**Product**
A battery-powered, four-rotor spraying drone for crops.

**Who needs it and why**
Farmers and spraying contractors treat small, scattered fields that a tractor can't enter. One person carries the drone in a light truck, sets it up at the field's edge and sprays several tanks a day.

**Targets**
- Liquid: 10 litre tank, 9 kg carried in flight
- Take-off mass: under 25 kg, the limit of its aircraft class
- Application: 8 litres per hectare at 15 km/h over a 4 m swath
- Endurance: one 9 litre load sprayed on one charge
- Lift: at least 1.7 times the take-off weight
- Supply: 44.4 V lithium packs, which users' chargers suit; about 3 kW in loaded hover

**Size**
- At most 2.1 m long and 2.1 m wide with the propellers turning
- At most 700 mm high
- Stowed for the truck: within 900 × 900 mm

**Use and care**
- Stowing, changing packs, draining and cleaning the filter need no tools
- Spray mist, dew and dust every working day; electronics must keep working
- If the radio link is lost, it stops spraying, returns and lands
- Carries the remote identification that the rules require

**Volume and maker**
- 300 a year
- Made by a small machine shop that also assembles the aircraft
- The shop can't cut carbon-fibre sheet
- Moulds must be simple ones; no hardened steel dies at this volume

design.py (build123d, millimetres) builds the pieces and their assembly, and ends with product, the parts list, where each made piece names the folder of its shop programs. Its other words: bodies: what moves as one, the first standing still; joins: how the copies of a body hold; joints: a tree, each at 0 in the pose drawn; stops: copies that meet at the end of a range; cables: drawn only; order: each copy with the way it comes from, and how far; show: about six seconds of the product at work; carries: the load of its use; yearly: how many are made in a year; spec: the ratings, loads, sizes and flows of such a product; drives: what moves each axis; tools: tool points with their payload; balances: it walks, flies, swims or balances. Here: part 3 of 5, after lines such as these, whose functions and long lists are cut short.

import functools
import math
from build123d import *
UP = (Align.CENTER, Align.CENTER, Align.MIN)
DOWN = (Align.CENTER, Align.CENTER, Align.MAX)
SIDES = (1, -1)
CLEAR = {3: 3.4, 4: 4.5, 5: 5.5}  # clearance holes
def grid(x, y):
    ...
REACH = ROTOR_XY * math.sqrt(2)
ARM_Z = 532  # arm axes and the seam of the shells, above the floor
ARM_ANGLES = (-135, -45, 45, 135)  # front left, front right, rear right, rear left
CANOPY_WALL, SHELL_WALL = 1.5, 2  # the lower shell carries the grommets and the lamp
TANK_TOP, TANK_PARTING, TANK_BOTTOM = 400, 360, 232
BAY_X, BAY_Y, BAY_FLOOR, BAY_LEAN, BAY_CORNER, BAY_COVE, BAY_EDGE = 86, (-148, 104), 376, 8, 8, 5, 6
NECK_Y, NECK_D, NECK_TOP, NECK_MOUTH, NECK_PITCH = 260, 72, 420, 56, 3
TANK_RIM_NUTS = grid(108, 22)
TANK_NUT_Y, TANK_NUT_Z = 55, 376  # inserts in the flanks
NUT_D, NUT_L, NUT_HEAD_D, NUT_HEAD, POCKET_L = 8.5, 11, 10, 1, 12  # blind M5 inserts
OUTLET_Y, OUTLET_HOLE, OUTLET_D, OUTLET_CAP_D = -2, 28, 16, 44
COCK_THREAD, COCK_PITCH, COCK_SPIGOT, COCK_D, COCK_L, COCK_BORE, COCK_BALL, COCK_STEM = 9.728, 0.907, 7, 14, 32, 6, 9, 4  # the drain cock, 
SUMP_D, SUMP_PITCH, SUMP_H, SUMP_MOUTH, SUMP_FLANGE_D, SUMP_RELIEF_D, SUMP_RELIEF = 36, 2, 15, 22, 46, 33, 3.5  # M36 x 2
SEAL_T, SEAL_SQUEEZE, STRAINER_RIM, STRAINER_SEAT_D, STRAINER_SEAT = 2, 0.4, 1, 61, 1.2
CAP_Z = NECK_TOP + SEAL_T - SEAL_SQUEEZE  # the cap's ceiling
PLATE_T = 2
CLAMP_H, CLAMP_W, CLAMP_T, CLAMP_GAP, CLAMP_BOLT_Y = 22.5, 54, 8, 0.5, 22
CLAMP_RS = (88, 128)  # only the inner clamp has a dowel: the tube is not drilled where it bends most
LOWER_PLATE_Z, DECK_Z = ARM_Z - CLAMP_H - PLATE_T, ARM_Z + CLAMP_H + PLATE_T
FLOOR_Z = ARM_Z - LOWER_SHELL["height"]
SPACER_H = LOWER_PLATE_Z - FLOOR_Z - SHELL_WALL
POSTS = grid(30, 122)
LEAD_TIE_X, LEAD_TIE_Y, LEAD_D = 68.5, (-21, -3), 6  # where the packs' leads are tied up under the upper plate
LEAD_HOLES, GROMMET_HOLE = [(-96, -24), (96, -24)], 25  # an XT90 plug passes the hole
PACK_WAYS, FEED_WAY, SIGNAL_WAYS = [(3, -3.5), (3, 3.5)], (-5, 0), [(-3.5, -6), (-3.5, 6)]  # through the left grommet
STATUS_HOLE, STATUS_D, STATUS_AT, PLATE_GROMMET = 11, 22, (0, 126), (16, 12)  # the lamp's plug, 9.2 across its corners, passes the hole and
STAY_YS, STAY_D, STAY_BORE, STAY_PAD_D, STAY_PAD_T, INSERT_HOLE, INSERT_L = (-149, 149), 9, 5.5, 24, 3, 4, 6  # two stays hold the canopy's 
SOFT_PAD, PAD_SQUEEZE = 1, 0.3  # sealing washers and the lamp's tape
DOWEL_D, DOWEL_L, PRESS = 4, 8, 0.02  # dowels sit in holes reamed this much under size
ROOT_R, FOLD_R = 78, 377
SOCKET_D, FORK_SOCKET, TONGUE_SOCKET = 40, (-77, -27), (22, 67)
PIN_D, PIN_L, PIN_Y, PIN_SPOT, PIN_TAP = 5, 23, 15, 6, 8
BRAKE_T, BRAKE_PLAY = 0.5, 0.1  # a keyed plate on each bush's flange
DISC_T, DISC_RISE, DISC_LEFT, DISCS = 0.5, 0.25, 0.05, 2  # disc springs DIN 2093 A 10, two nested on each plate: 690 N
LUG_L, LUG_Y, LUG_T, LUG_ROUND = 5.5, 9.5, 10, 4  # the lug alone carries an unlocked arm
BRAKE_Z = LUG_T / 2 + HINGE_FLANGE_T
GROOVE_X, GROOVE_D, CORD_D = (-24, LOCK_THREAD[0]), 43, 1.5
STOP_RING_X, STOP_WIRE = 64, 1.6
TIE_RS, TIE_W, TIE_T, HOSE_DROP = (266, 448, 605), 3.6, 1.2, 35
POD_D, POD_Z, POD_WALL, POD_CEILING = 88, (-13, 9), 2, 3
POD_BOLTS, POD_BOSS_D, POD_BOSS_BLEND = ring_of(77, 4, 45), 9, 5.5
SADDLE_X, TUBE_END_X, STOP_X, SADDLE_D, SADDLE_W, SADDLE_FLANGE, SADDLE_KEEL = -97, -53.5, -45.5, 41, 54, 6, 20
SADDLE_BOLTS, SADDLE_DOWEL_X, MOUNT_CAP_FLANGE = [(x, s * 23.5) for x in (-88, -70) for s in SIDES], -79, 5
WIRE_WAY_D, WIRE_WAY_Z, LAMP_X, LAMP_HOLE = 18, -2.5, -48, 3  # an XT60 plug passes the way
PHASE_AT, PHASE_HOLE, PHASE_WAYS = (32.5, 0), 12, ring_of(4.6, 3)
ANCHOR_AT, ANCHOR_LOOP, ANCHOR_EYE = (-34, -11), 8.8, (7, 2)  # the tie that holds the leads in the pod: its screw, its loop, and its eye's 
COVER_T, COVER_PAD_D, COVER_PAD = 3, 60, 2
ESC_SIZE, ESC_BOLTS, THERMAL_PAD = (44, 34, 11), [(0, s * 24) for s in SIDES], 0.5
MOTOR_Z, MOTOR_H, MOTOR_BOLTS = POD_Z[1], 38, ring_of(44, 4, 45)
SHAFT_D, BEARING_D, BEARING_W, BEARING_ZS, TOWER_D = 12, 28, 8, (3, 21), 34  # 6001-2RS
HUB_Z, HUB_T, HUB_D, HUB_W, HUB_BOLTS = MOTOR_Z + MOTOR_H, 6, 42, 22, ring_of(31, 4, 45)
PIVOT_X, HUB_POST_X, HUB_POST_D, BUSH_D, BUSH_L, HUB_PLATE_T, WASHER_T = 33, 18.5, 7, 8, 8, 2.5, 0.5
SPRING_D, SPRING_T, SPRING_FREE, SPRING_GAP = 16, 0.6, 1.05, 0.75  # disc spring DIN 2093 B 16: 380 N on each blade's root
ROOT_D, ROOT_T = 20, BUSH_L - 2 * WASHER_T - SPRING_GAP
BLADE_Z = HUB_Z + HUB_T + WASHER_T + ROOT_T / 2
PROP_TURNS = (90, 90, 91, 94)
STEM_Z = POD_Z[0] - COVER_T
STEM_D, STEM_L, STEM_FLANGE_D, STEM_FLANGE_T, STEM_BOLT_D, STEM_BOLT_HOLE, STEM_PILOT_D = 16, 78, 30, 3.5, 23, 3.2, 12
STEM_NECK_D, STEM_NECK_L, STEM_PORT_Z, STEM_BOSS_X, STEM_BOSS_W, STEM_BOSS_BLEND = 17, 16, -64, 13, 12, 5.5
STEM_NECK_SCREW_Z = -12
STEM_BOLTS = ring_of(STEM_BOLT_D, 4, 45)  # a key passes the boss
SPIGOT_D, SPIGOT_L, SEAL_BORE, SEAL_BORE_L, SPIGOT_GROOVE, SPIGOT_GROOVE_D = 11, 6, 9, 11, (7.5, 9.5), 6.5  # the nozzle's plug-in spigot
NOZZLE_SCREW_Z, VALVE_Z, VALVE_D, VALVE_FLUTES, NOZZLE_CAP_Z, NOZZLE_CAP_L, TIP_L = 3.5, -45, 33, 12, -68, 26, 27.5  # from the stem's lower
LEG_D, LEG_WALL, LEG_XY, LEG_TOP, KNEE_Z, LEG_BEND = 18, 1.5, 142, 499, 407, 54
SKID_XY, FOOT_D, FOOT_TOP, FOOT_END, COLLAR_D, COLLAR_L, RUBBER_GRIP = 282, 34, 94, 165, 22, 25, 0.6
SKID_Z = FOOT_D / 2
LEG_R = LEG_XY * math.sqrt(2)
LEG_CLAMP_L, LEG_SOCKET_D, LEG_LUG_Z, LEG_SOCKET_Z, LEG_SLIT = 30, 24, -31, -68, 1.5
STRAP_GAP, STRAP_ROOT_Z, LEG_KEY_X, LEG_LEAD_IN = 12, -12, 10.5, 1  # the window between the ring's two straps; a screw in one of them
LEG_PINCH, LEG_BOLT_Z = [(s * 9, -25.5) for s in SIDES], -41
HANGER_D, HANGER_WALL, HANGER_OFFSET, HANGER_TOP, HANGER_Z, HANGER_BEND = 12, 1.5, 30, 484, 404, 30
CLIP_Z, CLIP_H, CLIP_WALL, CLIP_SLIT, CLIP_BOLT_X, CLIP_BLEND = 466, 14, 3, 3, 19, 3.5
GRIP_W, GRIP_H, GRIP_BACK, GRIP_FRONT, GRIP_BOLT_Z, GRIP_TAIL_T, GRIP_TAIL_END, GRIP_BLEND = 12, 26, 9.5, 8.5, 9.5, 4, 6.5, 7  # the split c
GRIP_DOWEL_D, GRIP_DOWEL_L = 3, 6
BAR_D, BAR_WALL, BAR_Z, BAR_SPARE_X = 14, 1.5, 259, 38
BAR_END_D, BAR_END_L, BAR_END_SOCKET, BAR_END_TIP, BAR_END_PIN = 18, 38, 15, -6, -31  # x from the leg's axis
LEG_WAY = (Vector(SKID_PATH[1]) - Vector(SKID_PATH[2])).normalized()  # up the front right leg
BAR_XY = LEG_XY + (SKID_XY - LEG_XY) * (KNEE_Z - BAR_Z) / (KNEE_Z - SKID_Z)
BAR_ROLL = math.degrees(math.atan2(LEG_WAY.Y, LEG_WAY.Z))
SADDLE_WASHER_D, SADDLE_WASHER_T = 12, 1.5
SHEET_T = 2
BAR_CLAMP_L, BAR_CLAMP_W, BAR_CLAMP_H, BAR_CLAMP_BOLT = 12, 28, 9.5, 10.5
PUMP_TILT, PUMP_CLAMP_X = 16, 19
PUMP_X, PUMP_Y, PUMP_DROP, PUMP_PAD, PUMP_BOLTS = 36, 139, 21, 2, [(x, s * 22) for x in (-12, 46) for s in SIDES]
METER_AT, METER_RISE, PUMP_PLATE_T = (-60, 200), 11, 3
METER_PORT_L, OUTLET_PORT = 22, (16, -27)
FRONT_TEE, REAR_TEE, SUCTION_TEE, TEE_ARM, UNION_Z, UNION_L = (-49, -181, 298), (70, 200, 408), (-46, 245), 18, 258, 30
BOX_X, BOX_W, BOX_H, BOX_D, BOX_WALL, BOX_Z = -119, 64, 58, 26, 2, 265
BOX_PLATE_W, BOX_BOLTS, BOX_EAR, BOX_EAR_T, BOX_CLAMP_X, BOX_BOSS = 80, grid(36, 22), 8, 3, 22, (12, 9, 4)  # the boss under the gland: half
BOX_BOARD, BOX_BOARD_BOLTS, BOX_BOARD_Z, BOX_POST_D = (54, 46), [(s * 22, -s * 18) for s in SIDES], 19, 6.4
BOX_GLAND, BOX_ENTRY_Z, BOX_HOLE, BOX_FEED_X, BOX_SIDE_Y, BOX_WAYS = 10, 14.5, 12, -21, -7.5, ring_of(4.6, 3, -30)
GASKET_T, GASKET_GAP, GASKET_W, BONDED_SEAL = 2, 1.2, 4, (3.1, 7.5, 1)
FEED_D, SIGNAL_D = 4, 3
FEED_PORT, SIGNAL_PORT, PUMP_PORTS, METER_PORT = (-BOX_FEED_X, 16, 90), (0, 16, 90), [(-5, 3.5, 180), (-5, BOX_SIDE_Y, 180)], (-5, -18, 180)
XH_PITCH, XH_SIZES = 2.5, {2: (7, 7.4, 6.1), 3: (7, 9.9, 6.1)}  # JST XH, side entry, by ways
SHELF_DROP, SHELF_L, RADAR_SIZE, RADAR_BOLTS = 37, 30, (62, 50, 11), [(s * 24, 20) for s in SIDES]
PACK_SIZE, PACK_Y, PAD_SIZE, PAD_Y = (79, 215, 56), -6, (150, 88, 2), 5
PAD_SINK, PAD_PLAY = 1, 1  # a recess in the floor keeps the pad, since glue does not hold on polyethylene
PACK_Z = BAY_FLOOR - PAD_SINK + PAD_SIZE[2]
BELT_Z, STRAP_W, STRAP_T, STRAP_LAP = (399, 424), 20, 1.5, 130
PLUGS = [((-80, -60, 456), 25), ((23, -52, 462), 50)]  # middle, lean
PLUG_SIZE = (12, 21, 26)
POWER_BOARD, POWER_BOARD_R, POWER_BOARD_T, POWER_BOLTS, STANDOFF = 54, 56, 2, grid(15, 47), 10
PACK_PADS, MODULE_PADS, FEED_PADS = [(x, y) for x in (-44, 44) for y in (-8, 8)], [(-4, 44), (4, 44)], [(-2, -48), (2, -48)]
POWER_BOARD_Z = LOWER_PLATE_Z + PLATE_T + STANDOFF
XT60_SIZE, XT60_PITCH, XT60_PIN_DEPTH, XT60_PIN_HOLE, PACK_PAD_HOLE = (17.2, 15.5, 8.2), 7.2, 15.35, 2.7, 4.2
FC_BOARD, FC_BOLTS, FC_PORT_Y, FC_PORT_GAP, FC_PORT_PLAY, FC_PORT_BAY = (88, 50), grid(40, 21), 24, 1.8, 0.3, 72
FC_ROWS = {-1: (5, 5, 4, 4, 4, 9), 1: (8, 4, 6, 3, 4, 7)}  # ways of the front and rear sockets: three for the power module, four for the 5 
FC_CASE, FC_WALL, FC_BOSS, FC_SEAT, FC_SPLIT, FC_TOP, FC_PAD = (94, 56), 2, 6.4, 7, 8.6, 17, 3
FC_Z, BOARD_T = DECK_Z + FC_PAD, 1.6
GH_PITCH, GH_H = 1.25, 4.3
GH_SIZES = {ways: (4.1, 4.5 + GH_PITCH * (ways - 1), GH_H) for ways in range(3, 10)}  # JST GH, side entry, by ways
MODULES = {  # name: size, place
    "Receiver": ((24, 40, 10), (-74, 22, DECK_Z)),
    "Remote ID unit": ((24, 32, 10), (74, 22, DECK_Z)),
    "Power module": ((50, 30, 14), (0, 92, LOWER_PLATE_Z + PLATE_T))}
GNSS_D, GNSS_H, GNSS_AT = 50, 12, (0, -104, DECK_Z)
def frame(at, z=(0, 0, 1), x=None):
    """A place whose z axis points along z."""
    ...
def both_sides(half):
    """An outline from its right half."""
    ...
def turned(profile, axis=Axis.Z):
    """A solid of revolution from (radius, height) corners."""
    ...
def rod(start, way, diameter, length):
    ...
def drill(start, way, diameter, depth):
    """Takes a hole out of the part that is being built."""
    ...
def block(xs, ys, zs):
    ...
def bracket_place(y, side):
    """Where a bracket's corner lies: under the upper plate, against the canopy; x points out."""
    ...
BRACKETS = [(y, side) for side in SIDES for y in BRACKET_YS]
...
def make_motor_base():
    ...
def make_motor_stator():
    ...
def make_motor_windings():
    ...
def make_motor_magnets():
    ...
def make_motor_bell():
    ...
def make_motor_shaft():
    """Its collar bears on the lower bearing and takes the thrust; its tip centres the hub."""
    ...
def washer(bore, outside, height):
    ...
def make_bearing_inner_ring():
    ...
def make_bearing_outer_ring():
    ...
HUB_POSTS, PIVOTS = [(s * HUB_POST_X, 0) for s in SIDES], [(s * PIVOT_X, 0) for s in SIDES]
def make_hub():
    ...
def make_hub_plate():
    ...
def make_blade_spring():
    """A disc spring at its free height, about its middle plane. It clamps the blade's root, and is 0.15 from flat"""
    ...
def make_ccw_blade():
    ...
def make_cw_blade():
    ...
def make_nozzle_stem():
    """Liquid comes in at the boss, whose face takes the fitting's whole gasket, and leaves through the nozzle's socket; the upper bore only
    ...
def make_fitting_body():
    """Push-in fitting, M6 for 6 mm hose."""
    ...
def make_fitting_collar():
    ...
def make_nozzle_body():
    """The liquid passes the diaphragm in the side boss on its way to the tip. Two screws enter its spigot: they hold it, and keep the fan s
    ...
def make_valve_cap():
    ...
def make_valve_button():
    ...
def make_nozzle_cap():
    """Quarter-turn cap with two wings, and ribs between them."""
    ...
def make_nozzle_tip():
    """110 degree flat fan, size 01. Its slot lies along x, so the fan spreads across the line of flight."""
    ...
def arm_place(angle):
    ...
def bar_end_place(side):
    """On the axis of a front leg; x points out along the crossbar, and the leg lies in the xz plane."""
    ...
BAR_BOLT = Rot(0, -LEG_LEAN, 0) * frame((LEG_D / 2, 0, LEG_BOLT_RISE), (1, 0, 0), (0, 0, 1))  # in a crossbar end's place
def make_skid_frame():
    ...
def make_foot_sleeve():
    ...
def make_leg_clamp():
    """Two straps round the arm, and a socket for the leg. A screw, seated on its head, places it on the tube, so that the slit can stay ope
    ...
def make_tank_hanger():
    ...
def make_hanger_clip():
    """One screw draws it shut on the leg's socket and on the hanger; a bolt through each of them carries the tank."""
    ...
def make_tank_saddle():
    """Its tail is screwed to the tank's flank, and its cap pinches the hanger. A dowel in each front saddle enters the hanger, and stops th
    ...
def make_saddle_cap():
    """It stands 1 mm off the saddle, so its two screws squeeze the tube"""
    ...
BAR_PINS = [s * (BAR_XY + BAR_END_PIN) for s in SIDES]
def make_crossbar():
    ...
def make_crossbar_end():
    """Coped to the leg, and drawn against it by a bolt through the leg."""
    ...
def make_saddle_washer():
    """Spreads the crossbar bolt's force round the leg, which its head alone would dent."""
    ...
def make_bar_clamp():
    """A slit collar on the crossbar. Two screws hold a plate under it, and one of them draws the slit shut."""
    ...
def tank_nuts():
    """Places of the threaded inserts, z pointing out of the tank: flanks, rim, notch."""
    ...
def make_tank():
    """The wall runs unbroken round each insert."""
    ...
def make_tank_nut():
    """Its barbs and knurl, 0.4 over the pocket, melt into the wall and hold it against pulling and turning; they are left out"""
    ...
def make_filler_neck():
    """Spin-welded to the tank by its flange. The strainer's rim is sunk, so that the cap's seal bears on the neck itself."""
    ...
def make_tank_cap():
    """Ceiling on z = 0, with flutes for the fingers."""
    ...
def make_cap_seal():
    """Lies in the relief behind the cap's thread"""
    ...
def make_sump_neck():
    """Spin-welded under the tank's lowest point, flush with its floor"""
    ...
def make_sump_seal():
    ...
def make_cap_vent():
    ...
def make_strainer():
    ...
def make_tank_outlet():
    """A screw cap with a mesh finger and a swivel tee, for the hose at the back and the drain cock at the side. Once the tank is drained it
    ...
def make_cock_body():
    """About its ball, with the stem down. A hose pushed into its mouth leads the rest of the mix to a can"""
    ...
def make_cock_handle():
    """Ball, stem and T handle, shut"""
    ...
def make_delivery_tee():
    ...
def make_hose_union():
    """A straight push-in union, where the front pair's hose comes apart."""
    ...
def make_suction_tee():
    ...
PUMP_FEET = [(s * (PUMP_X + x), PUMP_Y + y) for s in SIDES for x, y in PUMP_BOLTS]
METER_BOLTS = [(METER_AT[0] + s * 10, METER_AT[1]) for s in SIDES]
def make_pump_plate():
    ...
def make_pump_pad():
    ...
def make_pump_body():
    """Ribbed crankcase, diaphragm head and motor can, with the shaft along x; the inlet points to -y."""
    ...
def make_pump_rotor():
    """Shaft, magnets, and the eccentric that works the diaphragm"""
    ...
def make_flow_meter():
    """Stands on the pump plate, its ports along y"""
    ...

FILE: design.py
BOX_CLAMP_BOLTS = [(x, y + BAR_Z - BOX_Z) for x, y in grid(BOX_CLAMP_X, BAR_CLAMP_BOLT)]
BOX_PLATE_HOLES = BOX_BOLTS + BOX_CLAMP_BOLTS


def make_box_plate():
    """The back of the driver box, bent forward below it as a shelf for the radar; y is up, z toward the nose."""
    with BuildPart() as plate:
        with BuildSketch(Plane.YZ) as section:
            Polygon((BOX_H / 2, 0), (BOX_H / 2, SHEET_T), (SHEET_T - SHELF_DROP, SHEET_T), (SHEET_T - SHELF_DROP, SHELF_L), (-SHELF_DROP, SHELF_L), (-SHELF_DROP, 0), align=None)
            fillet(section.vertices().sort_by_distance((-SHELF_DROP, 0, 0))[0], 2 * SHEET_T)
            fillet(section.vertices().sort_by_distance((SHEET_T - SHELF_DROP, SHEET_T, 0))[0], SHEET_T)
        extrude(amount=BOX_PLATE_W / 2, both=True)
        for x, y in BOX_PLATE_HOLES:
            drill((x, y, 0), (0, 0, 1), CLEAR[3], SHEET_T)
        for x, z in RADAR_BOLTS:
            drill((x, -SHELF_DROP, z), (0, 1, 0), CLEAR[3], SHEET_T)
    return plate.part


def make_driver_box():
    """Its ears stand on the plate at z = 0, and its rim on the gasket. The board hangs inside it, sockets toward the opening, and is plugged in before the box goes on."""
    foot, top, rise = BOX_BOSS
    with BuildPart() as box:
        with BuildSketch(Plane.XY.offset(GASKET_GAP)):
            RectangleRounded(BOX_W, BOX_H, 4)
        extrude(amount=BOX_D - GASKET_GAP)
        fillet(box.edges().group_by(Axis.Z)[-1], 3)
        with BuildSketch(Plane.XY.offset(BOX_ENTRY_Z)):
            Polygon(*both_sides([(foot, BOX_H / 2 - BOX_WALL), (foot, BOX_H / 2), (top, BOX_H / 2 + rise)]), align=None)
        extrude(amount=top - 0.5, both=True)
        with BuildSketch():
            for x, y in BOX_BOLTS:
                with Locations((x, y)):
                    Circle(BOX_EAR / 2)
                    Rectangle(abs(x) - BOX_W / 2, BOX_EAR, align=(Align.MAX if x > 0 else Align.MIN, Align.CENTER))
                    Circle(CLEAR[3] / 2, mode=Mode.SUBTRACT)
        extrude(amount=BOX_EAR_T)
        with BuildSketch():
            RectangleRounded(BOX_W - 2 * BOX_WALL, BOX_H - 2 * BOX_WALL, 2)
        extrude(amount=BOX_D - BOX_WALL, mode=Mode.SUBTRACT)
        for x, y in BOX_BOARD_BOLTS:  # the board lies face down
            add(rod((-x, y, BOX_BOARD_Z), (0, 0, 1), BOX_POST_D, BOX_D - BOX_WALL - BOX_BOARD_Z))
            drill((-x, y, BOX_BOARD_Z), (0, 0, 1), 2.3, BOX_D - BOX_BOARD_Z - 1.4)
        for x in (0, BOX_FEED_X):
            drill((x, BOX_H / 2 + rise, BOX_ENTRY_Z), (0, -1, 0), BOX_GLAND, rise + BOX_WALL)
        drill((0, BOX_H / 2 - BOX_WALL, BOX_ENTRY_Z), (0, 1, 0), BOX_GLAND + 3, rise)
        drill((BOX_W / 2, BOX_SIDE_Y, BOX_ENTRY_Z), (-1, 0, 0), BOX_HOLE, BOX_WALL)
    return box.part


def make_box_gasket():
    """Closed-cell foam, at its free thickness"""
    with BuildPart() as gasket:
        with BuildSketch():
            RectangleRounded(BOX_W, BOX_H, 4)
            RectangleRounded(BOX_W - 2 * GASKET_W, BOX_H - 2 * GASKET_W, 1, mode=Mode.SUBTRACT)
        extrude(amount=GASKET_T)
    return gasket.part


def make_box_gland():
    return turned([(SIGNAL_D / 2, -5), (BOX_GLAND / 2 - 1, -5), (BOX_GLAND / 2 + 0.6, -BOX_WALL), (BOX_GLAND / 2, -BOX_WALL), (BOX_GLAND / 2, 0), (8, 0), (8, 4), (5.5, 4), (5.5, 14), (4, 18), (SIGNAL_D / 2, 18)])


def grommet(hole, panel, ways):
    """Seals each lead in a hole of its own, in a membrane on the inner side. It is slit to go round leads that have their plugs on; the slits are left out"""
    rim, mouth = hole / 2 + min(3, hole / 5), 0.35 * hole + 0.5
    with BuildPart() as part:
        add(turned([(0, -panel), (mouth - 0.5, -panel), (mouth, 2), (rim, 2), (rim, 0), (hole / 2, 0), (hole / 2, -panel), (rim, -panel), (rim, -panel - 2), (0, -panel - 2)]))
        for (x, y), d in ways:
            drill((x, y, 2), (0, 0, -1), d, panel + 4)
    return part.part


def make_shell_grommet():
    return grommet(GROMMET_HOLE, SHELL_WALL, [(p, LEAD_D) for p in PACK_WAYS])


def make_loom_grommet():
    return grommet(GROMMET_HOLE, SHELL_WALL, [*((p, LEAD_D) for p in PACK_WAYS), (FEED_WAY, FEED_D), *((p, SIGNAL_D) for p in SIGNAL_WAYS)])


def make_plate_grommet():
    (hole, bore), rim = PLATE_GROMMET, PLATE_GROMMET[0] / 2 + 2.5
    return turned([(bore / 2, 2), (rim, 2), (rim, 0), (hole / 2, 0), (hole / 2, -PLATE_T), (rim, -PLATE_T), (rim, -PLATE_T - 2), (bore / 2, -PLATE_T - 2)])


def make_feed_grommet():
    return grommet(BOX_GLAND, BOX_WALL, [((0, 0), FEED_D)])


def make_box_grommet():
    return grommet(BOX_HOLE, BOX_WALL, [(p, SIGNAL_D) for p in BOX_WAYS])


def make_radar():
    """Looks down; its top lies on z = 0."""
    with BuildPart() as radar:
        Box(*RADAR_SIZE, align=DOWN)
        fillet(radar.edges().filter_by(Axis.Z), 5)
        chamfer(radar.edges().group_by(Axis.Z)[0], 1.5)
        with BuildSketch(Plane.XZ.offset(RADAR_SIZE[1] / 2)):  # the recess in its front
            with Locations((0, -4.8)):
                RectangleRounded(48, 6.5, 2)
        extrude(amount=-2, taper=30, mode=Mode.SUBTRACT)
        for x, z in RADAR_BOLTS:
            drill((x, SHELF_L - RADAR_SIZE[1] / 2 - z, 0), (0, 0, -1), 3, 6)
    return radar.part


# ---------------------------------------------------------------- Electrics

def board(outline, holes, thickness, pins=()):
    with BuildPart() as pcb:
        with BuildSketch():
            Polygon(*outline, align=None)
            with Locations(*holes):
                Circle(1.6, mode=Mode.SUBTRACT)
            for d, places in pins:
                with Locations(*places):
                    Circle(d / 2, mode=Mode.SUBTRACT)
        extrude(amount=thickness)
    return pcb.part


def rectangle(width, height):
    return both_sides([(width / 2, -height / 2), (width / 2, height / 2)])


POWER_CUT = POWER_BOARD_R * math.sqrt(2) - POWER_BOARD
POWER_OUTLINE = both_sides([(POWER_CUT, -POWER_BOARD), (POWER_BOARD, -POWER_CUT), (POWER_BOARD, POWER_CUT), (POWER_CUT, POWER_BOARD)])
XT60_PINS = [tuple((Rot(0, 0, angle) * Pos(POWER_BOARD_R - XT60_PIN_DEPTH, -s * XT60_PITCH / 2)).position)[:2] for angle in ARM_ANGLES for s in SIDES]


def make_power_board():
    return board(POWER_OUTLINE, POWER_BOLTS, POWER_BOARD_T, [(PACK_PAD_HOLE, PACK_PADS), (XT60_PIN_HOLE, XT60_PINS)])


def make_controller_board():
    return board(rectangle(*FC_BOARD), FC_BOLTS, BOARD_T)


def make_pump_board():
    return board(rectangle(*BOX_BOARD), BOX_BOARD_BOLTS, BOARD_T)


def make_controller_tray():
    with BuildPart() as tray:
        with BuildSketch():
            RectangleRounded(*FC_CASE, 3)
        extrude(amount=FC_SPLIT)
        with BuildSketch(Plane.XY.offset(FC_WALL)):
            RectangleRounded(FC_CASE[0] - 2 * FC_WALL, FC_CASE[1] - 2 * FC_WALL, 1)
        extrude(amount=FC_SPLIT, mode=Mode.SUBTRACT)
        for x, y in FC_BOLTS:
            add(rod((x, y, FC_WALL), (0, 0, 1), FC_BOSS, FC_SEAT - FC_WALL))
            drill((x, y, 0), (0, 0, 1), 2.4, FC_SEAT)
    return tray.part


def socket_row(row):
    """The middles of sockets that stand side by side, with equal gaps."""
    pitches = [GH_SIZES[ways][1] + FC_PORT_GAP for ways in row]
    return [sum(pitches[:k]) + (pitch - sum(pitches)) / 2 for k, pitch in enumerate(pitches)]

FC_PORTS = [(x, side * FC_PORT_Y, 90 * side) for side, row in FC_ROWS.items() for x in socket_row(row)]  # mouths: x, y, heading
FC_WAYS = [ways for row in FC_ROWS.values() for ways in row]


def make_controller_lid():
    """Its walls step in to the sockets' mouths, so that the plugs and their latches stand free."""
    def plan(wall):
        with BuildSketch(Plane.XY.offset(FC_SPLIT)) as outline:
            RectangleRounded(FC_CASE[0] - 2 * wall, FC_CASE[1] - 2 * wall, 3 - wall)
            with Locations(*[(0, s * FC_CASE[1] / 2) for s in SIDES]):
                Rectangle(FC_PORT_BAY + 2 * wall, FC_CASE[1] - 2 * (FC_PORT_Y - wall), mode=Mode.SUBTRACT)
        return outline.sketch

    with BuildPart() as lid:
        extrude(plan(0), amount=FC_TOP - FC_SPLIT)
        chamfer(lid.edges().group_by(Axis.Z)[-1], 0.6)
        extrude(plan(FC_WALL), amount=FC_TOP - FC_SPLIT - FC_WALL, mode=Mode.SUBTRACT)
        for (x, y, _), ways in zip(FC_PORTS, FC_WAYS):
            half = GH_SIZES[ways][1] / 2 + FC_PORT_PLAY
            add(block((x - half, x + half), sorted((0, y)), (FC_SPLIT, FC_SPLIT + GH_H + FC_PORT_PLAY)), mode=Mode.SUBTRACT)
        for x, y in FC_BOLTS:
            add(rod((x, y, FC_SPLIT), (0, 0, 1), FC_BOSS, FC_TOP - FC_SPLIT - 1))
            drill((x, y, FC_SPLIT), (0, 0, 1), 3.2, FC_TOP)
    return lid.part


def slab(size, radius):
    """A cased module or a pad, standing on z = 0."""
    with BuildPart() as part:
        with BuildSketch():
            RectangleRounded(*size[:2], radius)
        extrude(amount=size[2])
        if size[2] > 5:
            chamfer(part.edges().group_by(Axis.Z)[-1], min(radius / 2, 1.5))
    return part.part


def make_controller_pad():
    return slab((FC_CASE[0] - 10, FC_CASE[1] - 10, FC_PAD), 4)


def make_battery_pad():
    return slab(PAD_SIZE, 4)


def make_pack():
    with BuildPart() as pack:
        Box(*PACK_SIZE, align=UP)
        fillet(pack.edges(), 3)
    return pack.part


def make_gnss_antenna():
    return turned([(0, 0), (GNSS_D / 2, 0), (GNSS_D / 2, GNSS_H - 5), (GNSS_D / 2 - 6, GNSS_H), (0, GNSS_H)])


def make_status_lamp():
    return turned([(0, 0), (STATUS_D / 2, 0), (STATUS_D / 2, -3), (7, -7), (0, -7)])


def socket(size, wall):
    """A keyed board socket standing on z = 0, its mouth toward +x."""
    length, width, height = size
    with BuildPart() as part:
        add(block((-length, 0), (-width / 2, width / 2), (0, height)))
        add(plug_nose(size, wall), mode=Mode.SUBTRACT)
    return part.part


def plug_nose(size, wall):
    length, width, height = size
    with BuildPart() as nose:
        add(block((-length / 2, 0), (wall - width / 2, width / 2 - wall), (wall, height - wall)))
        chamfer(nose.edges().filter_by(Axis.X).group_by(Axis.Y)[-1], height / 5)
    return nose.part


def plug(size, wall):
    length, width, height = size
    with BuildPart() as part:
        add(plug_nose(size, wall - PRESS))
        add(block((0, max(length / 2, 4)), (-width / 2, width / 2), (0.3, height)))
    return part.part


def make_battery_plug():
    """A mated XT90 pair, its two wires side by side along y; both halves are one piece"""
    with BuildPart() as part:
        Box(*PLUG_SIZE)
        chamfer(part.edges().filter_by(Axis.Z).group_by(Axis.Y)[0], 3)
        for z in (4, 7):
            for s in SIDES:
                with Locations((s * PLUG_SIZE[0] / 2, 0, z)):
                    Box(1, PLUG_SIZE[1], 1.2, mode=Mode.SUBTRACT)
    return part.part


def make_pack_belt():
    """Binds the two packs together; its lap is left out"""
    with BuildPart() as belt:
        with BuildSketch():
            RectangleRounded(2 * (PACK_SIZE[0] + STRAP_T), PACK_SIZE[1] + 2 * STRAP_T, 3 + STRAP_T)
            RectangleRounded(2 * PACK_SIZE[0], PACK_SIZE[1], 3, mode=Mode.SUBTRACT)
        extrude(amount=BELT_Z[1] - BELT_Z[0])
    return belt.part


def make_pack_strap():
    """Over both packs, from one rim insert to the other. Its two halves part at their hook-and-loop lap on top, and stay screwed to the tank."""
    x, low, high = TANK_RIM_NUTS[0][0], TANK_TOP + NUT_HEAD, PACK_Z + PACK_SIZE[2]
    under = [(x + 8, low), (x - 10, low), (PACK_SIZE[0], high)]
    over = [(STRAP_LAP / 2, high + 2 * STRAP_T), (STRAP_LAP / 2, high + STRAP_T), (PACK_SIZE[0] + 0.9, high + STRAP_T), (x - 9.1, low + STRAP_T), (x + 8, low + STRAP_T)]
    with BuildPart() as strap:
        with BuildSketch(Plane.XZ):
            Polygon(*both_sides(under)[::-1], *both_sides(over[::-1]), align=None)
        extrude(amount=STRAP_W / 2, both=True)
        for s in SIDES:
            drill((s * x, 0, low), (0, 0, 1), 5.3, STRAP_T)
    return strap.part


# ---------------------------------------------------------------- Standard parts

@functools.cache
def screw(standard, d, length):
    """The head bears on z = 0 and the shank points down."""
    r, tip = d / 2, 0.12 * d
    shank = [(0, -length), (r - tip, -length), (r, tip - length)]
    wide = {"ISO4762": {3: 5.5, 4: 7, 5: 8.5}.get(d), "ISO7380": 1.9 * d, "TAPPING": 5.5}[standard] / 2
    head = {
        "ISO4762": [(r, 0), (wide, 0), (wide, 0.9 * d), (0.9 * wide, d), (0, d)],
        "ISO7380": [(r, 0), (wide, 0), (wide, 0.08 * d), (0.8 * wide, 0.35 * d), (0.45 * wide, 0.55 * d), (0, 0.55 * d)],
        "TAPPING": [(r, 0), (wide, 0), (wide, 1.4), (1.8, 2.4), (0, 2.4)]}[standard]
    with BuildPart() as part:
        add(turned(shank + head))
        with BuildSketch(Plane.XY.offset(head[-1][1])):
            RegularPolygon((0.39 if standard == "ISO4762" else 0.31) * d, 6, major_radius=False)
        extrude(amount=-0.35 * d, mode=Mode.SUBTRACT)
    return part.part


def hexagon(flats, bore, height):
    with BuildPart() as part:
        with BuildSketch():
            RegularPolygon(flats / 2, 6, major_radius=False)
            Circle(bore / 2, mode=Mode.SUBTRACT)
        extrude(amount=height)
    return part.part


def lock_nut(d, flats, height):
    """A hexagon with a collar for its nylon ring."""
    with BuildPart() as nut:
        add(hexagon(flats, d, 0.8 * d))
        add(turned([(d / 2, 0.8 * d), (0.47 * flats, 0.8 * d), (0.4 * flats, height), (d / 2, height)]))
    return nut.part


def dowel(d, length):
    return turned([(0, 0), (0.4 * d, 0), (d / 2, 0.1 * d), (d / 2, length - 0.1 * d), (0.4 * d, length), (0, length)])


def o_ring(bore):
    with BuildPart() as ring:
        Torus((bore + CORD_D) / 2, CORD_D / 2)
    return ring.part


# ---------------------------------------------------------------- Where the copies stand

OVER = Rot(180, 0, 0)  # a screw that goes in from below
ALONG_X = Rot(0, 90, 0)
ARMS = [arm_place(angle) for angle in ARM_ANGLES]
FOLDS = [arm * Pos(FOLD_R, 0) for arm in ARMS]
PODS = [arm * Pos(REACH, 0) for arm in ARMS]
MOTORS = [pod * Pos(0, 0, MOTOR_Z) for pod in PODS]
PROPS = [pod * Rot(0, 0, turn) for pod, turn in zip(PODS, PROP_TURNS)]
STEMS = [Pos(pod.position) * Pos(0, 0, STEM_Z) * Rot(0, 0, 180 * (pod.position.X > 0)) for pod in PODS]  # ports and valves face inward
NOZZLES = [stem * Pos(0, 0, -STEM_L) for stem in STEMS]
FITTINGS = [stem * frame((STEM_BOSS_X, 0, STEM_PORT_Z), (1, 0, 0)) for stem in STEMS]
LEG_CLAMPS = [arm * Pos(LEG_R, 0) for arm in ARMS]
CLIPS = [Pos(p.position.X, p.position.Y, CLIP_Z) * Rot(0, 0, -math.copysign(90, p.position.Y)) for p in LEG_CLAMPS]
HALF_TURNS = [Rot(0, 0, 0), Rot(0, 0, 180)]
SKID_MIDDLE = frame((SKID_XY, 0, SKID_Z), (LEG_WAY.X, 0, LEG_WAY.Z))
BAR = Pos(0, -BAR_XY, BAR_Z)
BAR_ENDS = [bar_end_place(s) for s in SIDES]
PUMP_RACK = BAR * Rot(-PUMP_TILT, 0, 0)
RACK_TOP, RACK_UNDER = -BAR_CLAMP_H, -BAR_CLAMP_H - PUMP_PLATE_T
PUMPS = [PUMP_RACK * Pos(s * PUMP_X, PUMP_Y, RACK_UNDER - PUMP_PAD - PUMP_DROP) * turn for s, turn in zip(SIDES, HALF_TURNS)]
METER = PUMP_RACK * Pos(*METER_AT, RACK_TOP + METER_RISE)
PORT_Z = RACK_UNDER - PUMP_PAD - PUMP_DROP - 8
BOX_PLATE = frame((BOX_X, -BAR_XY - BAR_CLAMP_H, BOX_Z), (0, -1, 0), (1, 0, 0))
BOX = BOX_PLATE * Pos(0, 0, SHEET_T)
PUMP_BOARD = BOX * Pos(0, 0, BOX_BOARD_Z) * Rot(0, 180, 0)
FEED_SOCKET, SIGNAL_SOCKET, METER_SOCKET, *PUMP_SOCKETS = [PUMP_BOARD * Pos(x, y, BOARD_T) * Rot(0, 0, turn) for x, y, turn in (FEED_PORT, SIGNAL_PORT, METER_PORT, *PUMP_PORTS)]
SUMP = Pos(0, OUTLET_Y, TANK_BOTTOM)
COCK = SUMP * Pos(OUTLET_PORT[0] + COCK_L / 2, 0, OUTLET_PORT[1])
KNUCKLES = [fold * Pos(0, PIN_Y) * turn for fold in FOLDS for turn in (Pos(), OVER)]  # on the pin's axis, upward and downward
GRIPS = [turn * Pos(LEG_XY, s * TANK_NUT_Y, HANGER_Z) for turn, side in zip(HALF_TURNS, SIDES) for s in (-side, side)]  # front and rear, on the right and then on the left
RADAR = Pos(BOX_X, -BAR_XY - BAR_CLAMP_H - SHELF_L + RADAR_SIZE[1] / 2, BOX_Z - SHELF_DROP)
CAP = Pos(0, NECK_Y, CAP_Z)
FC = Pos(0, 0, FC_Z)
FC_SOCKETS = [FC * Pos(x, y, FC_SPLIT) * Rot(0, 0, turn) for x, y, turn in FC_PORTS]  # front row, then rear row
FC_SOCKETS_OF = {ways: [place for place, n in zip(FC_SOCKETS, FC_WAYS) if n == ways] for ways in FC_WAYS}
XT60_SOCKETS = [Rot(0, 0, angle) * Pos(POWER_BOARD_R, 0, POWER_BOARD_Z + POWER_BOARD_T) for angle in ARM_ANGLES]
BATTERY_PLUGS = [Pos(*at) * Rot(0, lean, 0) for at, lean in PLUGS]
ESC_Z = STEM_Z + COVER_T + COVER_PAD
RIM_SEALS = ("Nose seal", "Tail seal", "Right seal", "Left seal")


def each(places, *within):
    return [p * q for p in places for q in within]


def spots(points, z, turn=Pos()):
    return [Pos(x, y, z) * turn for x, y in points]


def across(x, z, y):
    """Two screws that go in from opposite sides."""
    return [frame((x, s * y, z), (0, s, 0)) for s in SIDES]


def through_clips(x, radius, side):
    """On the outboard (1) or inboard (-1) face of each hanger clip."""
    return [clip * across(x, CLIP_H / 2, radius)[side * clip.position.X * clip.position.Y < 0] for clip in CLIPS]


def blade_places(props):
    return each(props, *[turn * Pos(PIVOT_X, 0, BLADE_Z) for turn in HALF_TURNS])


AT = {
    "Lower plate": [Pos(0, 0, LOWER_PLATE_Z)],
    "Upper plate": [Pos(0, 0, DECK_Z - PLATE_T)],
    "Plate grommet": spots([STATUS_AT], LOWER_PLATE_Z + PLATE_T),
    "Root saddle": each(ARMS, *[Pos(r, 0) for r in CLAMP_RS]),
    "Root cap": each(ARMS, *[Pos(r, 0) for r in CLAMP_RS]),
    "Root dowel": each(ARMS, Pos(CLAMP_RS[0], 0, -CLAMP_H)),
    "Saddle screw": spots(CLAMP_BOLTS, LOWER_PLATE_Z, OVER),
    "Clamp screw": spots(CLAMP_BOLTS, DECK_Z),
    "Lead tie": spots([(s * LEAD_TIE_X, sum(LEAD_TIE_Y) / 2) for s in SIDES], DECK_Z),
    "Frame post": spots(POSTS, LOWER_PLATE_Z + PLATE_T),
    "Post screw": spots(POSTS, DECK_Z),
    "Shell spacer": spots(POSTS, FLOOR_Z + SHELL_WALL),
    "Floor screw": spots(POSTS, FLOOR_Z, OVER),
    "Canopy": [Pos(0, 0, ARM_Z)],
    "Lower shell": [Pos(0, 0, ARM_Z) * Rot(0, 180, 0)],
    **{name: [Pos(0, 0, ARM_Z)] for name in (*RIM_SEALS, "Nose stay", "Tail stay")},
    "Stay insert": spots([(0, y) for y in STAY_YS], FLOOR_Z + SHELL_WALL, OVER),
    "Stay screw": spots([(0, y) for y in STAY_YS], FLOOR_Z, OVER),
    "Entry ring": [arm * Pos(face, 0) * ALONG_X for arm, (_, face) in zip(ARMS, NOTCHES)],
    "Shell bracket": [bracket_place(*b) for b in BRACKETS],
    "Bracket screw": [Pos(p.X, p.Y, DECK_Z) for p in BRACKET_BOLTS],
    "Canopy washer": [Pos(0, 0, ARM_Z) * Location(wall.offset(CANOPY_WALL - PAD_SQUEEZE / 2)) for wall in CANOPY_SCREWS],
    "Canopy screw": [Pos(0, 0, ARM_Z) * Location(wall.offset(CANOPY_WALL + SOFT_PAD - PAD_SQUEEZE)) for wall in CANOPY_SCREWS],
    "Loom grommet": spots(LEAD_HOLES[:1], FLOOR_Z, OVER),
    "Shell grommet": spots(LEAD_HOLES[1:], FLOOR_Z, OVER * HALF_TURNS[1]),
    "Inner tube": ARMS,
    "Root bush": each(ARMS, Pos(ROOT_R, 0)),
    "Outer tube": ARMS,
    "Hinge fork": FOLDS,
    "Hinge tongue": FOLDS,
    "Lock sleeve": FOLDS,
    "Hinge pin": each(FOLDS, Pos(0, PIN_Y, -PIN_L / 2)),
    "Hinge pin screw": each(KNUCKLES, Pos(0, 0, PIN_L / 2)),
    "Hinge bush": each(KNUCKLES, Pos(0, 0, LUG_T / 2)),
    "Brake plate": each(FOLDS, *[Pos(0, PIN_Y, z) for z in (BRAKE_Z, -BRAKE_Z - BRAKE_T)]),
    "Hinge spring": each(KNUCKLES, *[Pos(0, 0, BRAKE_Z + BRAKE_T + n * DISC_T - (DISC_RISE - DISC_LEFT) / 2) for n in range(DISCS)]),
    "Sleeve O-ring": each(FOLDS, Pos(sum(GROOVE_X) / 2, 0) * ALONG_X),
    "Stop ring": each(FOLDS, Pos(STOP_RING_X, 0) * ALONG_X),
    "Fork screw": each(FOLDS, *[radial(x, angle, SOCKET_D / 2) for x, angle in FORK_SCREWS]),
    "Tongue rivet": each(FOLDS, *[radial(x, angle, SOCKET_D / 2) for x, angle in RIVETS]),
    "Hose tie": each(ARMS, *[Pos(r, 0) for r in TIE_RS]),
    "Motor mount": PODS,
    "Mount cap": PODS,
    "Mount dowel": each(PODS, Pos(SADDLE_DOWEL_X, 0, -SADDLE_D / 2)),
    "Wire bush": each(PODS, Pos(TUBE_END_X, 0, WIRE_WAY_Z)),
    "Phase bush": each(PODS, Pos(*PHASE_AT, POD_Z[1] - POD_CEILING) * Rot(0, -90, 0)),
    "Mount screw": each(PODS, *spots(SADDLE_BOLTS, CLAMP_GAP + MOUNT_CAP_FLANGE)),
    "Pod cover": each(PODS, Pos(0, 0, STEM_Z)),
    "Cover screw": each(PODS, *spots(POD_BOLTS, STEM_Z, OVER)),
    "Thermal pad": each(PODS, Pos(0, 0, ESC_Z)),
    "Speed controller": each(PODS, Pos(0, 0, ESC_Z + THERMAL_PAD)),
    "Speed controller screw": each(PODS, *spots(ESC_BOLTS, ESC_Z + THERMAL_PAD + 2)),
    "Lead anchor": each(PODS, Pos(*ANCHOR_AT, POD_Z[0])),
    "Anchor screw": each(PODS, Pos(*ANCHOR_AT, POD_Z[0] + ANCHOR_EYE[1])),
    "Arm lamp": each(PODS, Pos(STOP_X - 10, 0, -SADDLE_D / 2)),
    "Motor base": MOTORS,
    "Motor stator": MOTORS,
    "Motor windings": MOTORS,
    "Motor bell": each(PROPS, Pos(0, 0, MOTOR_Z)),
    "Motor magnets": MOTORS,
    "Motor shaft": MOTORS,
    "Bearing inner ring": each(MOTORS, *[Pos(0, 0, z) for z in BEARING_ZS]),
    "Bearing outer ring": each(MOTORS, *[Pos(0, 0, z) for z in BEARING_ZS]),
    "Motor screw": each(PODS, *spots(MOTOR_BOLTS, POD_Z[1] - POD_CEILING, OVER)),
    "Hub": each(PROPS, Pos(0, 0, HUB_Z)),
    "Hub screw": each(PROPS, *spots(HUB_BOLTS, HUB_Z + HUB_T)),
    "Hub plate": each(PROPS, Pos(0, 0, HUB_Z + HUB_T + BUSH_L)),
    "Hub plate screw": each(PROPS, *spots(HUB_POSTS, HUB_Z + HUB_T + BUSH_L + HUB_PLATE_T)),
    "Pivot screw": each(PROPS, *spots(PIVOTS, HUB_Z + HUB_T + BUSH_L + HUB_PLATE_T)),
    "Pivot bush": each(PROPS, *spots(PIVOTS, HUB_Z + HUB_T)),
    "Blade washer": each(PROPS, *spots(PIVOTS, HUB_Z + HUB_T), *spots(PIVOTS, BLADE_Z + ROOT_T / 2)),
    "Blade spring": each(PROPS, *spots(PIVOTS, HUB_Z + HUB_T + BUSH_L - SPRING_GAP / 2)),
    "CCW blade": blade_places(PROPS[::2]),
    "CW blade": blade_places(PROPS[1::2]),
    "Nozzle stem": STEMS,
    "Stem screw": each(STEMS, *spots(STEM_BOLTS, -STEM_FLANGE_T, OVER)),
    "Stem neck screw": each(STEMS, *[frame((s * STEM_NECK_D / 2, 0, STEM_NECK_SCREW_Z), (s, 0, 0)) for s in SIDES]),
    "Fitting body": FITTINGS,
    "Fitting collar": FITTINGS,
    "Nozzle body": NOZZLES,
    "Nozzle gasket": each(NOZZLES, Pos(0, 0, sum(SPIGOT_GROOVE) / 2)),
    "Nozzle screw": each(NOZZLES, *[frame((s * STEM_NECK_D / 2, 0, NOZZLE_SCREW_Z), (s, 0, 0)) for s in SIDES]),
    "Valve cap": each(NOZZLES, Pos(0, 0, VALVE_Z)),
    "Valve button": each(NOZZLES, Pos(0, 0, VALVE_Z)),
    "Nozzle cap": each(NOZZLES, Pos(0, 0, NOZZLE_CAP_Z)),
    "Nozzle tip": each(NOZZLES, Pos(0, 0, NOZZLE_CAP_Z)),
    "Leg clamp": LEG_CLAMPS,
    "Leg clamp screw": each(LEG_CLAMPS, radial(LEG_KEY_X, 0, SADDLE_D / 2)),
    "Pinch screw": each(LEG_CLAMPS, *[across(x, z, LEG_SOCKET_D / 2)[0] for x, z in LEG_PINCH]),
    "Leg bolt": each(LEG_CLAMPS, across(0, LEG_BOLT_Z, LEG_SOCKET_D / 2)[0]),
    "Leg nut": each(LEG_CLAMPS, across(0, LEG_BOLT_Z, LEG_SOCKET_D / 2)[1]),
    "Skid frame": HALF_TURNS,
    "Foot sleeve": each(HALF_TURNS, Pos(), SKID_MIDDLE * HALF_TURNS[1] * SKID_MIDDLE.inverse()),
    "Foot collar": each(HALF_TURNS, *[frame((SKID_XY, -s * FOOT_END, SKID_Z), (0, s, 0)) for s in SIDES]),
    "Hanger clip": CLIPS,
    "Clip screw": each(CLIPS, across(CLIP_BOLT_X, CLIP_H / 2, HANGER_D / 2 + CLIP_WALL)[0]),
    "Clip bolt": through_clips(0, LEG_SOCKET_D / 2 + CLIP_WALL, 1),
    "Clip nut": through_clips(0, LEG_SOCKET_D / 2 + CLIP_WALL, -1),
    "Hanger bolt": through_clips(HANGER_OFFSET, HANGER_D / 2 + CLIP_WALL, 1),
    "Hanger nut": through_clips(HANGER_OFFSET, HANGER_D / 2 + CLIP_WALL, -1),
    "Tank hanger": each(HALF_TURNS, Pos(LEG_XY, 0)),
    "Tank saddle": GRIPS,
    "Saddle dowel": each(GRIPS[::2], Pos(-GRIP_BACK, 0) * ALONG_X),
    "Saddle cap": GRIPS,
    "Saddle cap screw": each(GRIPS, *[Pos(GRIP_FRONT, 0, s * GRIP_BOLT_Z) * ALONG_X for s in SIDES]),
    "Tank screw": each(tank_nuts()[:4], Pos(0, 0, NUT_HEAD + GRIP_TAIL_T)),
    "Tank": [Pos()],
    "Tank nut": tank_nuts(),
    "Filler neck": [Pos(0, NECK_Y, TANK_TOP)],
    "Tank cap": [CAP],
    "Cap vent": [CAP],
    "Cap seal": [Pos(0, NECK_Y, NECK_TOP)],
    "Strainer": [Pos(0, NECK_Y, NECK_TOP - STRAINER_SEAT)],
    "Sump neck": [SUMP * OVER],
    "Sump seal": [SUMP * OVER * Pos(0, 0, SUMP_H)],
    "Tank outlet": [SUMP],
    "Cock body": [COCK],
    "Cock handle": [COCK],
    "Delivery tee": [Pos(*FRONT_TEE), Pos(*REAR_TEE)],  # the tees hang in their hoses
    "Hose union": [Pos(*FRONT_TEE[:2], UNION_Z)],
    "Suction tee": [PUMP_RACK * Pos(*SUCTION_TEE, PORT_Z) * Rot(-90, 0, 0)],
    "Crossbar": [BAR * Rot(-BAR_ROLL, 0, 0)],
    "Crossbar end": BAR_ENDS,
    "Saddle washer": each(BAR_ENDS, BAR_BOLT),
    "Crossbar bolt": each(BAR_ENDS, BAR_BOLT * Pos(0, 0, SADDLE_WASHER_T)),
    "Crossbar screw": [BAR * Rot(-BAR_ROLL, 0, 0) * across(x, 0, BAR_END_D / 2)[1] for x in BAR_PINS],
    "Crossbar nut": [BAR * Rot(-BAR_ROLL, 0, 0) * across(x, 0, BAR_END_D / 2)[0] for x in BAR_PINS],
    "Bar clamp": [*[PUMP_RACK * Pos(s * PUMP_CLAMP_X, 0) for s in SIDES], *[BAR * Pos(BOX_X + s * BOX_CLAMP_X, 0) * Rot(-90, 0, 0) for s in SIDES]],
    "Bar clamp screw": each([PUMP_RACK], *spots(grid(PUMP_CLAMP_X, BAR_CLAMP_BOLT), RACK_UNDER, OVER)) + each([BOX], *spots(BOX_CLAMP_BOLTS, BONDED_SEAL[2])),
    "Box washer": each([BOX], *spots(BOX_CLAMP_BOLTS, 0)),
    "Pump plate": [PUMP_RACK * Pos(0, 0, RACK_UNDER)],
    "Pump pad": each(PUMPS, Pos(0, 0, PUMP_DROP)),
    "Pump body": PUMPS,
    "Pump rotor": PUMPS,
    "Pump screw": each([PUMP_RACK], *spots(PUMP_FEET, RACK_TOP)),
    "Flow meter": [METER],
    "Meter screw": each([PUMP_RACK], *spots(METER_BOLTS, RACK_UNDER, OVER)),
    "Box plate": [BOX_PLATE],
    "Driver box": [BOX],
    "Box gasket": [BOX],
    "Box screw": each([BOX], *spots(BOX_BOLTS, BOX_EAR_T)),
    "Box nut": each([BOX_PLATE], *spots(BOX_BOLTS, 0, OVER)),
    "Box gland": [BOX * frame((0, BOX_H / 2 + BOX_BOSS[2], BOX_ENTRY_Z), (0, 1, 0))],
    "Feed grommet": [BOX * frame((BOX_FEED_X, BOX_H / 2, BOX_ENTRY_Z), (0, 1, 0))],
    "Box grommet": [BOX * frame((BOX_W / 2, BOX_SIDE_Y, BOX_ENTRY_Z), (1, 0, 0), (0, 1, 0))],
    "Pump board": [PUMP_BOARD],
    "Pump board screw": each([PUMP_BOARD], *spots(BOX_BOARD_BOLTS, BOARD_T)),
    "Feed socket": [FEED_SOCKET],
    "Feed plug": [FEED_SOCKET],
    "Pump socket": PUMP_SOCKETS,
    "Pump plug": PUMP_SOCKETS,
    "Radar": [RADAR],
    "Radar screw": each([BOX_PLATE], *[frame((x, SHEET_T - SHELF_DROP, z), (0, 1, 0)) for x, z in RADAR_BOLTS]),
    "Board standoff": spots(POWER_BOLTS, POWER_BOARD_Z - STANDOFF),
    "Power board": [Pos(0, 0, POWER_BOARD_Z)],
    "Power board screw": spots(POWER_BOLTS, LOWER_PLATE_Z, OVER) + spots(POWER_BOLTS, POWER_BOARD_Z + POWER_BOARD_T),
    "Motor socket": XT60_SOCKETS,
    "Motor plug": XT60_SOCKETS,
    "Controller pad": [Pos(0, 0, DECK_Z)],
    "Controller tray": [FC],
    "Controller board": [FC * Pos(0, 0, FC_SEAT)],
    "Controller lid": [FC],
    "Controller screw": each([FC], *spots(FC_BOLTS, FC_TOP)),
    "Signal socket": FC_SOCKETS_OF[4] + [SIGNAL_SOCKET],
    "Signal plug": FC_SOCKETS_OF[4] + [SIGNAL_SOCKET],
    "Sensor socket": FC_SOCKETS_OF[3] + [METER_SOCKET],
    "Sensor plug": FC_SOCKETS_OF[3] + [METER_SOCKET],
    "Drive socket": FC_SOCKETS_OF[5],
    "Drive plug": FC_SOCKETS_OF[5],
    "Second drive socket": FC_SOCKETS_OF[9],  # one for each of the other motors, so that none can be swapped
    "Second drive plug": FC_SOCKETS_OF[9],
    "Third drive socket": FC_SOCKETS_OF[7],
    "Third drive plug": FC_SOCKETS_OF[7],
    "Fourth drive socket": FC_SOCKETS_OF[8],
    "Fourth drive plug": FC_SOCKETS_OF[8],
    "Service socket": FC_SOCKETS_OF[6],  # it stays free
    **{name: [Pos(*at)] for name, (_, at) in MODULES.items()},
    "GNSS antenna": [Pos(*GNSS_AT)],
    "Lamp tape": [Pos(*STATUS_AT, FLOOR_Z + PAD_SQUEEZE - SOFT_PAD)],
    "Status lamp": [Pos(*STATUS_AT, FLOOR_Z + PAD_SQUEEZE - SOFT_PAD)],
    "Battery pad": [Pos(0, PAD_Y, BAY_FLOOR - PAD_SINK)],
    "Pack": [Pos(s * PACK_SIZE[0] / 2, PACK_Y, PACK_Z) for s in (-1, 1)],
    "Pack belt": [Pos(0, PACK_Y, BELT_Z[0])],
    "Pack strap": [Pos(0, TANK_RIM_NUTS[0][1], 0)],
    "Strap screw": spots(TANK_RIM_NUTS[::2], TANK_TOP + NUT_HEAD + STRAP_T),
    "Battery plug": BATTERY_PLUGS,
}

SCREWS = {  # stainless steel A2, with thread locker
    "Saddle screw": ("ISO7380", 4, 10), "Clamp screw": ("ISO4762", 4, 35), "Post screw": ("ISO7380", 3, 8), "Floor screw": ("ISO7380", 3, 16),
    "Bracket screw": ("ISO7380", 3, 6), "Canopy screw": ("ISO7380", 3, 6), "Fork screw": ("ISO7380", 3, 4), "Hinge pin screw": ("ISO7380", 3, 6),
    "Mount screw": ("ISO4762", 3, 12), "Cover screw": ("ISO7380", 3, 10), "Speed controller screw": ("ISO7380", 3, 6), "Motor screw": ("ISO7380", 4, 8),
    "Hub screw": ("ISO4762", 3, 12), "Hub plate screw": ("ISO4762", 3, 12), "Pivot screw": ("ISO7380", 5, 16), "Stem screw": ("ISO4762", 3, 8),
    "Pinch screw": ("ISO4762", 3, 20), "Leg bolt": ("ISO7380", 4, 30), "Clip screw": ("ISO7380", 4, 16), "Tank screw": ("ISO7380", 5, 12),
    "Crossbar bolt": ("ISO7380", 4, 25), "Crossbar screw": ("ISO7380", 3, 25), "Bar clamp screw": ("ISO7380", 3, 20), "Pump screw": ("ISO7380", 3, 10),
    "Meter screw": ("ISO7380", 3, 8), "Box screw": ("ISO7380", 3, 10), "Pump board screw": ("TAPPING", 2.9, 6.5), "Radar screw": ("ISO7380", 3, 6),
    "Power board screw": ("ISO7380", 3, 6), "Controller screw": ("TAPPING", 2.9, 16), "Strap screw": ("ISO7380", 5, 12),
    "Nozzle screw": ("ISO7380", 3, 5), "Leg clamp screw": ("ISO7380", 3, 4), "Clip bolt": ("ISO7380", 3, 35), "Hanger bolt": ("ISO7380", 3, 25),
    "Stay screw": ("ISO7380", 3, 8), "Anchor screw": ("ISO7380", 3, 5), "Stem neck screw": ("ISO7380", 3, 4), "Saddle cap screw": ("ISO7380", 3, 16)}


def copies(name, shape=None):
    shape = screw(*SCREWS[name]) if shape is None else shape
    return [shape.moved(place) for place in AT[name]]


if __name__ == "__main__":
    assembly = Compound(children=[
        *copies("Lower plate", make_lower_plate()),  # Lower plate
        *copies("Upper plate", make_upper_plate()),  # Upper plate
        *copies("Plate grommet", make_plate_grommet()),  # Plate grommet
        *copies("Root saddle", make_root_saddle()),  # Root saddle
        *copies("Root cap", make_root_cap()),  # Root cap
        *copies("Root dowel", dowel(DOWEL_D, DOWEL_L)),  # Root dowel
        *copies("Saddle screw"),  # Saddle screw
        *copies("Clamp screw"),  # Clamp screw
        *copies("Lead tie", make_lead_tie()),  # Lead tie
        *copies("Frame post", hexagon(5.5, 3, 2 * CLAMP_H)),  # Frame post
        *copies("Post screw"),  # Post screw
        *copies("Shell spacer", washer(3.2, 10, SPACER_H)),  # Shell spacer
        *copies("Floor screw"),  # Floor screw
        *copies("Canopy", make_canopy()),  # Canopy
        *copies("Lower shell", make_lower_shell()),  # Lower shell
        *copies("Nose seal", make_nose_seal()),  # Nose seal

        *copies("Tail seal", make_tail_seal()),  # Tail seal
        *copies("Right seal", make_right_seal()),  # Right seal
        *copies("Left seal", make_left_seal()),  # Left seal
        *copies("Nose stay", make_nose_stay()),  # Nose stay
        *copies("Tail stay", make_tail_stay()),  # Tail stay
        *copies("Stay insert", make_stay_insert()),  # Stay insert
        *copies("Stay screw"),  # Stay screw
        *copies("Entry ring", make_entry_ring()),  # Entry ring
        *copies("Shell bracket", make_shell_bracket()),  # Shell bracket
        *copies("Bracket screw"),  # Bracket screw
        *copies("Canopy washer", washer(3.2, 7, SOFT_PAD)),  # Canopy washer
        *copies("Canopy screw"),  # Canopy screw
        *copies("Loom grommet", make_loom_grommet()),  # Loom grommet
        *copies("Shell grommet", make_shell_grommet()),  # Shell grommet
        *copies("Inner tube", make_inner_tube()),  # Inner tube
        *copies("Root bush", make_root_bush()),  # Root bush
        *copies("Outer tube", make_outer_tube()),  # Outer tube
        *copies("Hinge fork", make_hinge_fork()),  # Hinge fork
        *copies("Hinge tongue", make_hinge_tongue()),  # Hinge tongue
        *copies("Lock sleeve", make_lock_sleeve()),  # Lock sleeve
        *copies("Hinge pin", make_hinge_pin()),  # Hinge pin
        *copies("Hinge pin screw"),  # Hinge pin screw
        *copies("Hinge bush", make_hinge_bush()),  # Hinge bush
        *copies("Brake plate", make_brake_plate()),  # Brake plate
        *copies("Hinge spring", make_hinge_spring()),  # Hinge spring
        *copies("Sleeve O-ring", o_ring(GROOVE_D)),  # Sleeve O-ring
        *copies("Stop ring", make_stop_ring()),  # Stop ring
        *copies("Fork screw"),  # Fork screw
        *copies("Tongue rivet", make_tongue_rivet()),  # Tongue rivet
        *copies("Hose tie", make_hose_tie()),  # Hose tie
        *copies("Motor mount", make_motor_mount()),  # Motor mount
        *copies("Mount cap", make_mount_cap()),  # Mount cap
        *copies("Mount dowel", dowel(DOWEL_D, 6)),  # Mount dowel
        *copies("Wire bush", make_wire_bush()),  # Wire bush
        *copies("Phase bush", make_phase_bush()),  # Phase bush
        *copies("Mount screw"),  # Mount screw
        *copies("Pod cover", make_pod_cover()),  # Pod cover
        *copies("Cover screw"),  # Cover screw
        *copies("Thermal pad", make_thermal_pad()),  # Thermal pad
        *copies("Speed controller", make_speed_controller()),  # Speed controller
        *copies("Speed controller screw"),  # Speed controller screw
        *copies("Lead anchor", make_lead_anchor()),  # Lead anchor
        *copies("Anchor screw"),  # Anchor screw
        *copies("Arm lamp", make_arm_lamp()),  # Arm lamp
        *copies("Motor base", make_motor_base()),  # Motor base
        *copies("Motor stator", make_motor_stator()),  # Motor stator
        *copies("Motor windings", make_motor_windings()),  # Motor windings
        *copies("Motor bell", make_motor_bell()),  # Motor bell
        *copies("Motor magnets", make_motor_magnets()),  # Motor magnets
        *copies("Motor shaft", make_motor_shaft()),  # Motor shaft
        *copies("Bearing inner ring", make_bearing_inner_ring()),  # Bearing inner ring
        *copies("Bearing outer ring", make_bearing_outer_ring()),  # Bearing outer ring
        *copies("Motor screw"),  # Motor screw
        *copies("Hub", make_hub()),  # Hub
        *copies("Hub screw"),  # Hub screw
        *copies("Hub plate", make_hub_plate()),  # Hub plate
        *copies("Hub plate screw"),  # Hub plate screw
        *copies("Pivot screw"),  # Pivot screw
        *copies("Pivot bush", washer(5.3, BUSH_D, BUSH_L)),  # Pivot bush
        *copies("Blade washer", washer(BUSH_D + 0.2, 18, WASHER_T)),  # Blade washer
        *copies("Blade spring", make_blade_spring()),  # Blade spring
        *copies("CCW blade", make_ccw_blade()),  # CCW blade
        *copies("CW blade", make_cw_blade()),  # CW blade
        *copies("Nozzle stem", make_nozzle_stem()),  # Nozzle stem
        *copies("Stem screw"),  # Stem screw
        *copies("Stem neck screw"),  # Stem neck screw
        *copies("Fitting body", make_fitting_body()),  # Fitting body
        *copies("Fitting collar", make_fitting_collar()),  # Fitting collar
        *copies("Nozzle body", make_nozzle_body()),  # Nozzle body
        *copies("Nozzle gasket", o_ring(SPIGOT_GROOVE_D)),  # Nozzle gasket
        *copies("Nozzle screw"),  # Nozzle screw
        *copies("Valve cap", make_valve_cap()),  # Valve cap
        *copies("Valve button", make_valve_button()),  # Valve button
        *copies("Nozzle cap", make_nozzle_cap()),  # Nozzle cap
        *copies("Nozzle tip", make_nozzle_tip()),  # Nozzle tip
        *copies("Leg clamp", make_leg_clamp()),  # Leg clamp
        *copies("Leg clamp screw"),  # Leg clamp screw
        *copies("Pinch screw"),  # Pinch screw
        *copies("Leg bolt"),  # Leg bolt
        *copies("Leg nut", lock_nut(4, 7, 5)),  # Leg nut
        *copies("Skid frame", make_skid_frame()),  # Skid frame
        *copies("Foot sleeve", make_foot_sleeve()),  # Foot sleeve
        *copies("Foot collar", washer(LEG_D - RUBBER_GRIP, COLLAR_D, COLLAR_L)),  # Foot collar
        *copies("Hanger clip", make_hanger_clip()),  # Hanger clip
        *copies("Clip screw"),  # Clip screw
        *copies("Clip bolt"),  # Clip bolt
        *copies("Clip nut", lock_nut(3, 5.5, 4)),  # Clip nut
        *copies("Hanger bolt"),  # Hanger bolt
        *copies("Hanger nut", lock_nut(3, 5.5, 4)),  # Hanger nut
        *copies("Tank hanger", make_tank_hanger()),  # Tank hanger
        *copies("Tank saddle", make_tank_saddle()),  # Tank saddle
        *copies("Saddle dowel", dowel(GRIP_DOWEL_D, GRIP_DOWEL_L)),  # Saddle dowel
        *copies("Saddle cap", make_saddle_cap()),  # Saddle cap
        *copies("Saddle cap screw"),  # Saddle cap screw
        *copies("Tank screw"),  # Tank screw
        *copies("Tank", make_tank()),  # Tank
        *copies("Tank nut", make_tank_nut()),  # Tank nut
        *copies("Filler neck", make_filler_neck()),  # Filler neck
        *copies("Tank cap", make_tank_cap()),  # Tank cap
        *copies("Cap vent", make_cap_vent()),  # Cap vent
        *copies("Cap seal", make_cap_seal()),  # Cap seal
        *copies("Strainer", make_strainer()),  # Strainer
        *copies("Sump neck", make_sump_neck()),  # Sump neck
        *copies("Sump seal", make_sump_seal()),  # Sump seal
        *copies("Tank outlet", make_tank_outlet()),  # Tank outlet
        *copies("Cock body", make_cock_body()),  # Cock body
        *copies("Cock handle", make_cock_handle()),  # Cock handle
        *copies("Delivery tee", make_delivery_tee()),  # Delivery tee
        *copies("Hose union", make_hose_union()),  # Hose union
        *copies("Suction tee", make_suction_tee()),  # Suction tee
        *copies("Crossbar", make_crossbar()),  # Crossbar
        *copies("Crossbar end", make_crossbar_end()),  # Crossbar end
        *copies("Saddle washer", make_saddle_washer()),  # Saddle washer
        *copies("Crossbar bolt"),  # Crossbar bolt
        *copies("Crossbar screw"),  # Crossbar screw
        *copies("Crossbar nut", lock_nut(3, 5.5, 4)),  # Crossbar nut
        *copies("Bar clamp", make_bar_clamp()),  # Bar clamp
        *copies("Bar clamp screw"),  # Bar clamp screw
        *copies("Box washer", washer(*BONDED_SEAL)),  # Box washer
        *copies("Pump plate", make_pump_plate()),  # Pump plate
        *copies("Pump pad", make_pump_pad()),  # Pump pad
        *copies("Pump body", make_pump_body()),  # Pump body
        *copies("Pump rotor", make_pump_rotor()),  # Pump rotor
        *copies("Pump screw"),  # Pump screw
        *copies("Flow meter", make_flow_meter()),  # Flow meter
        *copies("Meter screw"),  # Meter screw
        *copies("Box plate", make_box_plate()),  # Box plate
        *copies("Driver box", make_driver_box()),  # Driver box
        *copies("Box gasket", make_box_gasket()),  # Box gasket
        *copies("Box screw"),  # Box screw
        *copies("Box nut", lock_nut(3, 5.5, 4)),  # Box nut
        *copies("Box gland", make_box_gland()),  # Box gland
        *copies("Feed grommet", make_feed_grommet()),  # Feed grommet
        *copies("Box grommet", make_box_grommet()),  # Box grommet
        *copies("Pump board", make_pump_board()),  # Pump board
        *copies("Pump board screw"),  # Pump board screw
        *copies("Feed socket", socket(XH_SIZES[2], 0.8)),  # Feed socket
        *copies("Feed plug", plug(XH_SIZES[2], 0.8)),  # Feed plug
        *copies("Pump socket", socket(XH_SIZES[3], 0.8)),  # Pump socket
        *copies("Pump plug", plug(XH_SIZES[3], 0.8)),  # Pump plug
        *copies("Radar", make_radar()),  # Radar
        *copies("Radar screw"),  # Radar screw
